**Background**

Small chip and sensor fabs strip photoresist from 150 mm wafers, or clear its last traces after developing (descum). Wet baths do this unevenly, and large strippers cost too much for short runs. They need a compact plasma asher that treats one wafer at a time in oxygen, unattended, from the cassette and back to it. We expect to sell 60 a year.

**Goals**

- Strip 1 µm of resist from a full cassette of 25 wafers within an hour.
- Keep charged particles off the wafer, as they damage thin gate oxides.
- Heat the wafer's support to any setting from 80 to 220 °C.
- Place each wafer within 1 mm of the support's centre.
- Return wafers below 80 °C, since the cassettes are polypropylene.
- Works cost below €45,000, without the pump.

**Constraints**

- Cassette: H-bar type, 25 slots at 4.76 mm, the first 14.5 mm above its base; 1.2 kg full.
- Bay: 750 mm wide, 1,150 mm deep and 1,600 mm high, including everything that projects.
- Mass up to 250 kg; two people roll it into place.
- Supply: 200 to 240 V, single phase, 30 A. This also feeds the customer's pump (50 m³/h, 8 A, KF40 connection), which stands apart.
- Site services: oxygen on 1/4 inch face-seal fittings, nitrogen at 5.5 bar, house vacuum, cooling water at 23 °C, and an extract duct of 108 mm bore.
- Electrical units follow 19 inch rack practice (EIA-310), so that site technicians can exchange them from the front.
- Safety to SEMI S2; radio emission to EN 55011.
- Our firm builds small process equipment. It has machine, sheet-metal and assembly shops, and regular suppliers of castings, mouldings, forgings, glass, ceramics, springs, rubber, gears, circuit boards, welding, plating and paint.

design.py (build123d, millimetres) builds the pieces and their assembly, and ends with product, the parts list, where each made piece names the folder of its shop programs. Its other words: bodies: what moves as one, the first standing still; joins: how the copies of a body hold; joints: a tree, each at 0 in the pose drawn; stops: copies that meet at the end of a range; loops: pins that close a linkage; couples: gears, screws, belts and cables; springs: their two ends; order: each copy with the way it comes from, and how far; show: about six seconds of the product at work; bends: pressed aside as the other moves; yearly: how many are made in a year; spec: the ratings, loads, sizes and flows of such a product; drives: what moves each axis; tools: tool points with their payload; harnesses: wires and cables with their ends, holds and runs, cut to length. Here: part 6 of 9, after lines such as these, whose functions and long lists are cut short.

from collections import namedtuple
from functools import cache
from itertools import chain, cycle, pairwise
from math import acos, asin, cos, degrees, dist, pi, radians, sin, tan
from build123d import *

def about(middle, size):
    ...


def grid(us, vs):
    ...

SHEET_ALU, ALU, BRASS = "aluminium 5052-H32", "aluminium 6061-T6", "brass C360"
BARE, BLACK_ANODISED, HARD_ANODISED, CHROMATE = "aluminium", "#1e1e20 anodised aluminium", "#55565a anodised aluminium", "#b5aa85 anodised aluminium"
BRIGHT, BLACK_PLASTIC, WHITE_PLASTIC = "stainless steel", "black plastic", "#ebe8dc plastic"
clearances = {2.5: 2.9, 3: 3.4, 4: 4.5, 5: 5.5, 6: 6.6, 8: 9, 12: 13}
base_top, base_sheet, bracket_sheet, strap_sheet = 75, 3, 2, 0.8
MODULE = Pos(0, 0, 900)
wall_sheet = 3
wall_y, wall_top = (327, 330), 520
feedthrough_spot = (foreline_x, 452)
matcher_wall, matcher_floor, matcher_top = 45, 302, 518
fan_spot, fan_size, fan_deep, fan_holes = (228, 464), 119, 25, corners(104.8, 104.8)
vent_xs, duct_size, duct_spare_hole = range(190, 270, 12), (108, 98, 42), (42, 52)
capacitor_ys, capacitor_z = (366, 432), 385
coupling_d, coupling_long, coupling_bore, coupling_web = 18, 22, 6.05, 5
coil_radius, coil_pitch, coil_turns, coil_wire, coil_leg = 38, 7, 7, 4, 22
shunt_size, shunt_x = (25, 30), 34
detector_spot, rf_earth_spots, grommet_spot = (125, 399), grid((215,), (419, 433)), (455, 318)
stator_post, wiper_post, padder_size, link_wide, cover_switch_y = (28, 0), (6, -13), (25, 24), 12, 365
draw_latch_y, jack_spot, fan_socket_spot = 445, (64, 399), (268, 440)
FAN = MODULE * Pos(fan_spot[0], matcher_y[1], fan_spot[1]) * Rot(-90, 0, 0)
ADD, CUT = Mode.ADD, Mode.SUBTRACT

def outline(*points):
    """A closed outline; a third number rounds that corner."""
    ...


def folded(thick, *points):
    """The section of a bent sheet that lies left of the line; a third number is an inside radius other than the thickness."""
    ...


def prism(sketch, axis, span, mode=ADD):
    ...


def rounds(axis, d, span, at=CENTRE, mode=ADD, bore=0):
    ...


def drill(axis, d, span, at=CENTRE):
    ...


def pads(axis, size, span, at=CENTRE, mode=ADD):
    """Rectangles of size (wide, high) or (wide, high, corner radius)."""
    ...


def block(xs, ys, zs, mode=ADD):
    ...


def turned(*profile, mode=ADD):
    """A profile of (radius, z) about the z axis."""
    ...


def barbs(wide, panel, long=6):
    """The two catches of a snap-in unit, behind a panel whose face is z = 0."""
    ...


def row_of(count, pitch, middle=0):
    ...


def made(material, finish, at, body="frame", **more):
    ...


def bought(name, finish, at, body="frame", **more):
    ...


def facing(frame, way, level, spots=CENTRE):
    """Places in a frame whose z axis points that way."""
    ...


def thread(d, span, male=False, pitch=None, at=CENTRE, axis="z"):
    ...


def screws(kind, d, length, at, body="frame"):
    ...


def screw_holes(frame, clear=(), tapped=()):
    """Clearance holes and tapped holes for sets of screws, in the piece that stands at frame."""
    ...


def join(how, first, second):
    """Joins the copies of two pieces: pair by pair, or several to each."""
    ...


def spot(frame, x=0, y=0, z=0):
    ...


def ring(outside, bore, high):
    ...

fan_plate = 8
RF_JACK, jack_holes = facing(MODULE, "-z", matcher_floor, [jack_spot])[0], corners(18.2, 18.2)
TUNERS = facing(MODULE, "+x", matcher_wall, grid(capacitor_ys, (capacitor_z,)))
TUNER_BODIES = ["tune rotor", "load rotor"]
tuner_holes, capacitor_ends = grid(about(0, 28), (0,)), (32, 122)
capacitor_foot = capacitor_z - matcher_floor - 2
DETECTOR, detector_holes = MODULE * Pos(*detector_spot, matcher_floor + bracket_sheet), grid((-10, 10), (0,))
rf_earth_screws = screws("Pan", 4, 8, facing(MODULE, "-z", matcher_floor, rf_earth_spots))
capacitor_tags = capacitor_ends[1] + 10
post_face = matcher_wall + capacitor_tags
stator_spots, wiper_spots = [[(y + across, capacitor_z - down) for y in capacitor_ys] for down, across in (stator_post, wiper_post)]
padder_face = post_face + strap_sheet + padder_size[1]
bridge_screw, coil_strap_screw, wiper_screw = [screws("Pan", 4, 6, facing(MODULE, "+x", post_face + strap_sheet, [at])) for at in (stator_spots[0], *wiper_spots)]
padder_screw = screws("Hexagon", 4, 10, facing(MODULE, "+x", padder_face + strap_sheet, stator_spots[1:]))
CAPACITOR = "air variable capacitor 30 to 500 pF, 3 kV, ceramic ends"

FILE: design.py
@made("PEEK", "#b9a98a plastic", [tuner * Pos(0, 0, 16) for tuner in TUNERS], TUNER_BODIES)
def make_tuner_coupling():
    with BuildPart() as coupling:
        rounds("z", coupling_d, about(0, coupling_long))
        for side in (-1, 1):
            drill("z", coupling_bore, (side * coupling_web / 2, side * coupling_long / 2))
        drill("x", 3, (-coupling_d / 2, 0), grid((0,), (-7, 7)))
    return coupling.part


vane_sheet, vane_pitch = 0.5, 2.6
vane_levels = row_of(32, vane_pitch, sum(capacitor_ends) / 2)  # 62 gaps of 0.8 make 500 pF


@bought(CAPACITOR, BARE, TUNERS, grams=260, threads=thread(4, (capacitor_foot, capacitor_foot - 10), at=grid((0,), capacitor_ends), axis="x")
        + thread(4, (capacitor_tags, capacitor_tags - 8), at=[stator_post, wiper_post]))
def make_capacitor_stator():
    with BuildPart() as stator:
        for level in capacitor_ends:
            prism(outline((-12, -10, 4), (20, -28), (34, -28), (capacitor_foot, -12), (capacitor_foot, 12), (34, 28), (20, 28), (-12, 10, 4)), "z", about(level, 8))
        for level in vane_levels:
            block((5, 32), (-27, 27), about(level, vane_sheet))
        rounds("z", 5, capacitor_ends, grid((28,), (-22, 22)))
        rounds("z", 8, (capacitor_ends[1], capacitor_tags), [stator_post, wiper_post])
        drill("z", 4, (capacitor_tags - 8, capacitor_tags), [stator_post, wiper_post])
        drill("z", 6.1, (0, 130))
        drill("x", 4, (capacitor_foot - 10, capacitor_foot), grid((0,), capacitor_ends))
    return stator.part


@bought(CAPACITOR, BARE, TUNERS, TUNER_BODIES, grams=45)
def make_capacitor_rotor():
    with BuildPart() as rotor:
        for level in vane_levels[:-1]:
            rounds("z", 50, about(level + vane_pitch / 2, vane_sheet))
        block((-25, 25), (0, 25), (0, 130), CUT)
        rounds("z", 6, (19, capacitor_ends[1] + 4))
        rounds("z", 8, (capacitor_ends[0] + 4.05, capacitor_ends[1] - 4.05))
    return rotor.part


LOWER_LUG = MODULE * Pos(feedthrough_spot[0], wall_y[1] + 22, feedthrough_spot[1])
COIL = LOWER_LUG * Pos(-10, 5 + coil_radius, coil_leg - 6) * Location(Plane((0, 0, 0), x_dir=(0, -1, 0), z_dir=(-1, 0, 0)))
UPPER_LUG = Pos(*spot(COIL, coil_radius, 0, coil_turns * coil_pitch)) * Pos(-10, -5, coil_leg - 6) * Rot(0, 180, 0)
SHUNT = LOWER_LUG * Pos(shunt_x, 0, 0)
lug_screws = screws("Pan", 4, 16, [place for lug in (LOWER_LUG, UPPER_LUG) for place in facing(lug, "+y", 10 + strap_sheet)])
standoff_screw, shunt_screw = [screws("Pan", 4, 12, facing(post, "-y", -22 - wall_sheet)) for post in (UPPER_LUG, SHUNT)]


# At 13.56 MHz: the electrode has 26 to 30 pF unlit and 34 to 54 lit; with the 30 pF across it that is 210 to 140 ohm.
# The tuning capacitor then matches between 290 and 90 pF. 500 W into 2.8 ohm put 4 kV peak on the feedthrough, and 2.5 kV on the tuning capacitor.
# The plasma is struck at 100 W, which gives 2.7 kV.
@made("copper ETP", "silver", COIL)
def make_matching_coil():  # 3.3 uH, 280 ohm
    with BuildPart() as coil:
        with BuildLine() as path:
            turns = Helix(coil_pitch, coil_turns * coil_pitch, coil_radius)
        with BuildSketch(Plane(turns @ 0, z_dir=(0, 1, 0))):
            Circle(coil_wire / 2)
        sweep(path=path.wire(), is_frenet=True)
        extrude(coil.faces().filter_by(GeomType.PLANE), amount=coil_leg)
    return coil.part


@made("copper ETP", "silver", [LOWER_LUG, UPPER_LUG])
def make_coil_lug():
    with BuildPart() as lug:
        block((-13.5, 6), (0, 10), (-6, 6))
        drill("y", clearances[4], (0, 10))
        drill("z", coil_wire + 0.1, (-6, 6), [(-10, 5)])
    return lug.part


@bought("ceramic RF capacitor 30 pF NP0, 10 kV 10 A, M4 foot and strap terminal", "#b5533c ceramic", facing(SHUNT, "-y", 10), grams=45,
        threads=thread(4, (shunt_size[1], shunt_size[1] - 9)))
def make_electrode_capacitor():  # from the feedthrough to earth: it brings the unlit and the lit reactor within one range of tuning
    across, long = shunt_size
    with BuildPart() as capacitor:
        turned((0, 0), (5, 0), (5, 4), (across / 2, 4, 3), (across / 2, long - 4, 3), (5, long - 4), (5, long), (2, long), (2, long - 9), (0, long - 9))
        pads("z", (shunt_x + link_wide, link_wide, link_wide / 2), (-strap_sheet, 0), [(-shunt_x / 2, 0)])
        drill("z", clearances[4], (-strap_sheet, 0), [(-shunt_x, 0)])
    return capacitor.part


@bought("ceramic RF capacitor 470 pF, 5 kV 10 A, M4 stud and hole", "#b5533c ceramic", facing(MODULE, "+x", post_face + strap_sheet, stator_spots[1:]), grams=35,
        threads=thread(4, (0, -6), True) + thread(4, (padder_size[1], padder_size[1] - 11)))
def make_padding_capacitor():  # with the load capacitor 500 to 970 pF, which match 9 to 2.8 ohm
    across, long = padder_size
    with BuildPart() as knob:
        turned((0, -6), (2, -6), (2, 0), (5, 0), (5, 4), (across / 2, 4, 3), (across / 2, long - 4, 3), (5, long - 4), (5, long), (2, long), (2, long - 11), (0, long - 11))
    return knob.part


@made("copper ETP", "silver", MODULE)
def make_bridge_strap():  # from the detector to both stators
    face, level, pin = (post_face, post_face + strap_sheet), stator_spots[0][1], matcher_floor + bracket_sheet + 22
    with BuildPart() as strap:
        prism(folded(strap_sheet, (detector_spot[0] + 18, pin), (face[1], pin), (face[1], level)), "y", about(detector_spot[1], link_wide))
        pads("x", (capacitor_ys[1] - capacitor_ys[0] + link_wide, link_wide, 2), face, [(detector_spot[1], level)])
        drill("x", clearances[4], face, stator_spots)
    return strap.part


@made("copper ETP", "silver", MODULE)
def make_load_strap():  # earths the load capacitor's rotor and the padding capacitor
    level, floor, (foot, _) = wiper_spots[1][1], matcher_floor + bracket_sheet, rf_earth_spots[0]
    with BuildPart() as strap:
        prism(folded(strap_sheet, (post_face, level + 7), (post_face, level - 7), (padder_face, level - 7), (padder_face, floor), (foot + 8, floor)),
              "y", (wiper_spots[1][0] - 7, stator_spots[1][0] + 8))
        screw_holes(MODULE, [wiper_screw, padder_screw, rf_earth_screws])
    return strap.part


@made("copper ETP", "silver", MODULE)
def make_coil_strap():  # from the tuning capacitor's rotor to the coil
    x, y, z = spot(MODULE.inverse() * UPPER_LUG, y=10)
    (post_y, post_z), half, over, down = wiper_spots[0], link_wide / 2, capacitor_z + 39, post_face + 16
    with BuildPart() as strap:
        prism(outline((x - half, z + half, 2), (x - half, over - half, 8), (down - half, over - half, 2), (down - half, post_z - half), (down + half, post_z - half, 4),
                      (down + half, over + half, 8), (x + half, over + half, 2), (x + half, z + half, 2)), "y", (y, y + strap_sheet))
        prism(folded(strap_sheet, (down, y + strap_sheet), (post_face, y + strap_sheet), (post_face, post_y - half)), "z", about(post_z, link_wide))
        screw_holes(MODULE, [lug_screws, coil_strap_screw])
    return strap.part


@bought("ceramic standoff 16 x 20, M4 both ends", "white ceramic", facing(UPPER_LUG, "-y", 0), grams=12, threads=thread(4, (0, 8)) + thread(4, (20, 12)))
def make_coil_standoff():
    with BuildPart() as standoff:
        turned((0, 8), (2, 8), (2, 0), (8, 0), (8, 20), (2, 20), (2, 12), (0, 12))
    return standoff.part


@bought("N jack, flange mount, 50 ohm", "nickel", RF_JACK, grams=30)
def make_coax_jack():
    with BuildPart() as jack:
        pads("z", (25.4, 25.4, 2), (0, 2))
        turned((0, -8), (1.5, -8), (1.5, -2), (7, -2), (7, 2), (7.94, 2), (7.94, 18), (4.2, 18), (4.2, 9), (1.5, 9), (1.5, 17), (0, 17))
        drill("z", 3.2, (0, 2), jack_holes)
    return jack.part


@bought("in-line RF phase and magnitude detector, 13.56 MHz 1 kW", "nickel", DETECTOR, grams=60, material=BRASS, threads=thread(3, (0, 7), at=detector_holes))
def make_match_detector():
    with BuildPart() as detector:
        pads("z", (34, 26, 2), (0, 28))
        rounds("x", 4, (-22, 0), [(0, 20)])
        block((0, 26), about(0, 8), (21, 22))
        drill("z", 3, (0, 7), detector_holes)
    return detector.part


@bought("grommet for a hole of 10, bore 7", "black rubber", facing(MODULE, "+x", matcher_wall, [grommet_spot]), grams=1, material="rubber EPDM")
def make_matcher_grommet():
    with BuildPart() as grommet:
        turned((3.5, -1.5), (5.6, -1.5), (5.6, 0), (5, 0), (5, bracket_sheet), (5.6, bracket_sheet), (5.6, bracket_sheet + 1.5), (3.5, bracket_sheet + 1.5))
    return grommet.part


FAN_UNIT = "axial fan 119 x 119 x 25 with brushless motor, 24 V 3.2 W"


@bought(FAN_UNIT, BLACK_PLASTIC, FAN, grams=110)
def make_fan_frame():
    with BuildPart() as frame:
        pads("z", (fan_size, fan_size, 5), (0, fan_deep))
        drill("z", 114, (0, fan_deep))
        rounds("z", 44, (fan_deep - 3, fan_deep))
        with Locations((0, 0, fan_deep - 1.5)), PolarLocations(40, 4, 25):
            Box(40, 4, 3)
        rounds("z", 8, (5, fan_deep - 3))
        drill("z", 4.3, (0, fan_deep), fan_holes)
    return frame.part


@bought(FAN_UNIT, BLACK_PLASTIC, FAN, "fan", grams=60)
def make_fan_rotor():
    with BuildPart() as rotor:
        with Locations((0, 0, 11.5)), PolarLocations(36, 7):
            Box(36, 28, 1.5, rotation=(35, 0, 0))
        rounds("z", 46, (2, fan_deep - 3.1))
        drill("z", 8.1, (5, fan_deep))
    return rotor.part


FAN_SOCKET = facing(MODULE, "-z", matcher_floor, [fan_socket_spot])[0]


@bought("panel socket, 2 poles at 4.2 mm, snap-in", WHITE_PLASTIC, FAN_SOCKET, grams=3, material="PA6")
def make_fan_socket():
    with BuildPart() as socket:
        pads("z", (12, 9), (-14, 0))
        pads("z", (16, 11), (0, 8))
        barbs(12, 2)
    return socket.part


@made("PVC", "#5d584f plastic", FAN * Pos(0, 0, fan_deep))
def make_duct_plate():
    with BuildPart() as plate:
        pads("z", (122, 122, 1), (0, fan_plate))
        drill("z", duct_size[1], (0, fan_plate))
        drill("z", clearances[4], (0, fan_plate), [*fan_holes, duct_spare_hole])
    return plate.part


@made("PVC", "#85868a plastic", FAN * Pos(0, 0, fan_deep + fan_plate))
def make_duct_collar():
    return ring(*duct_size)


# ---------------------------------------------------------------- Joins and order: cabinet

for upright in ("Cabinet post", "Hinge post"):
    join("weld", upright, "Cabinet base")
    join("weld", upright, "Cabinet cap")
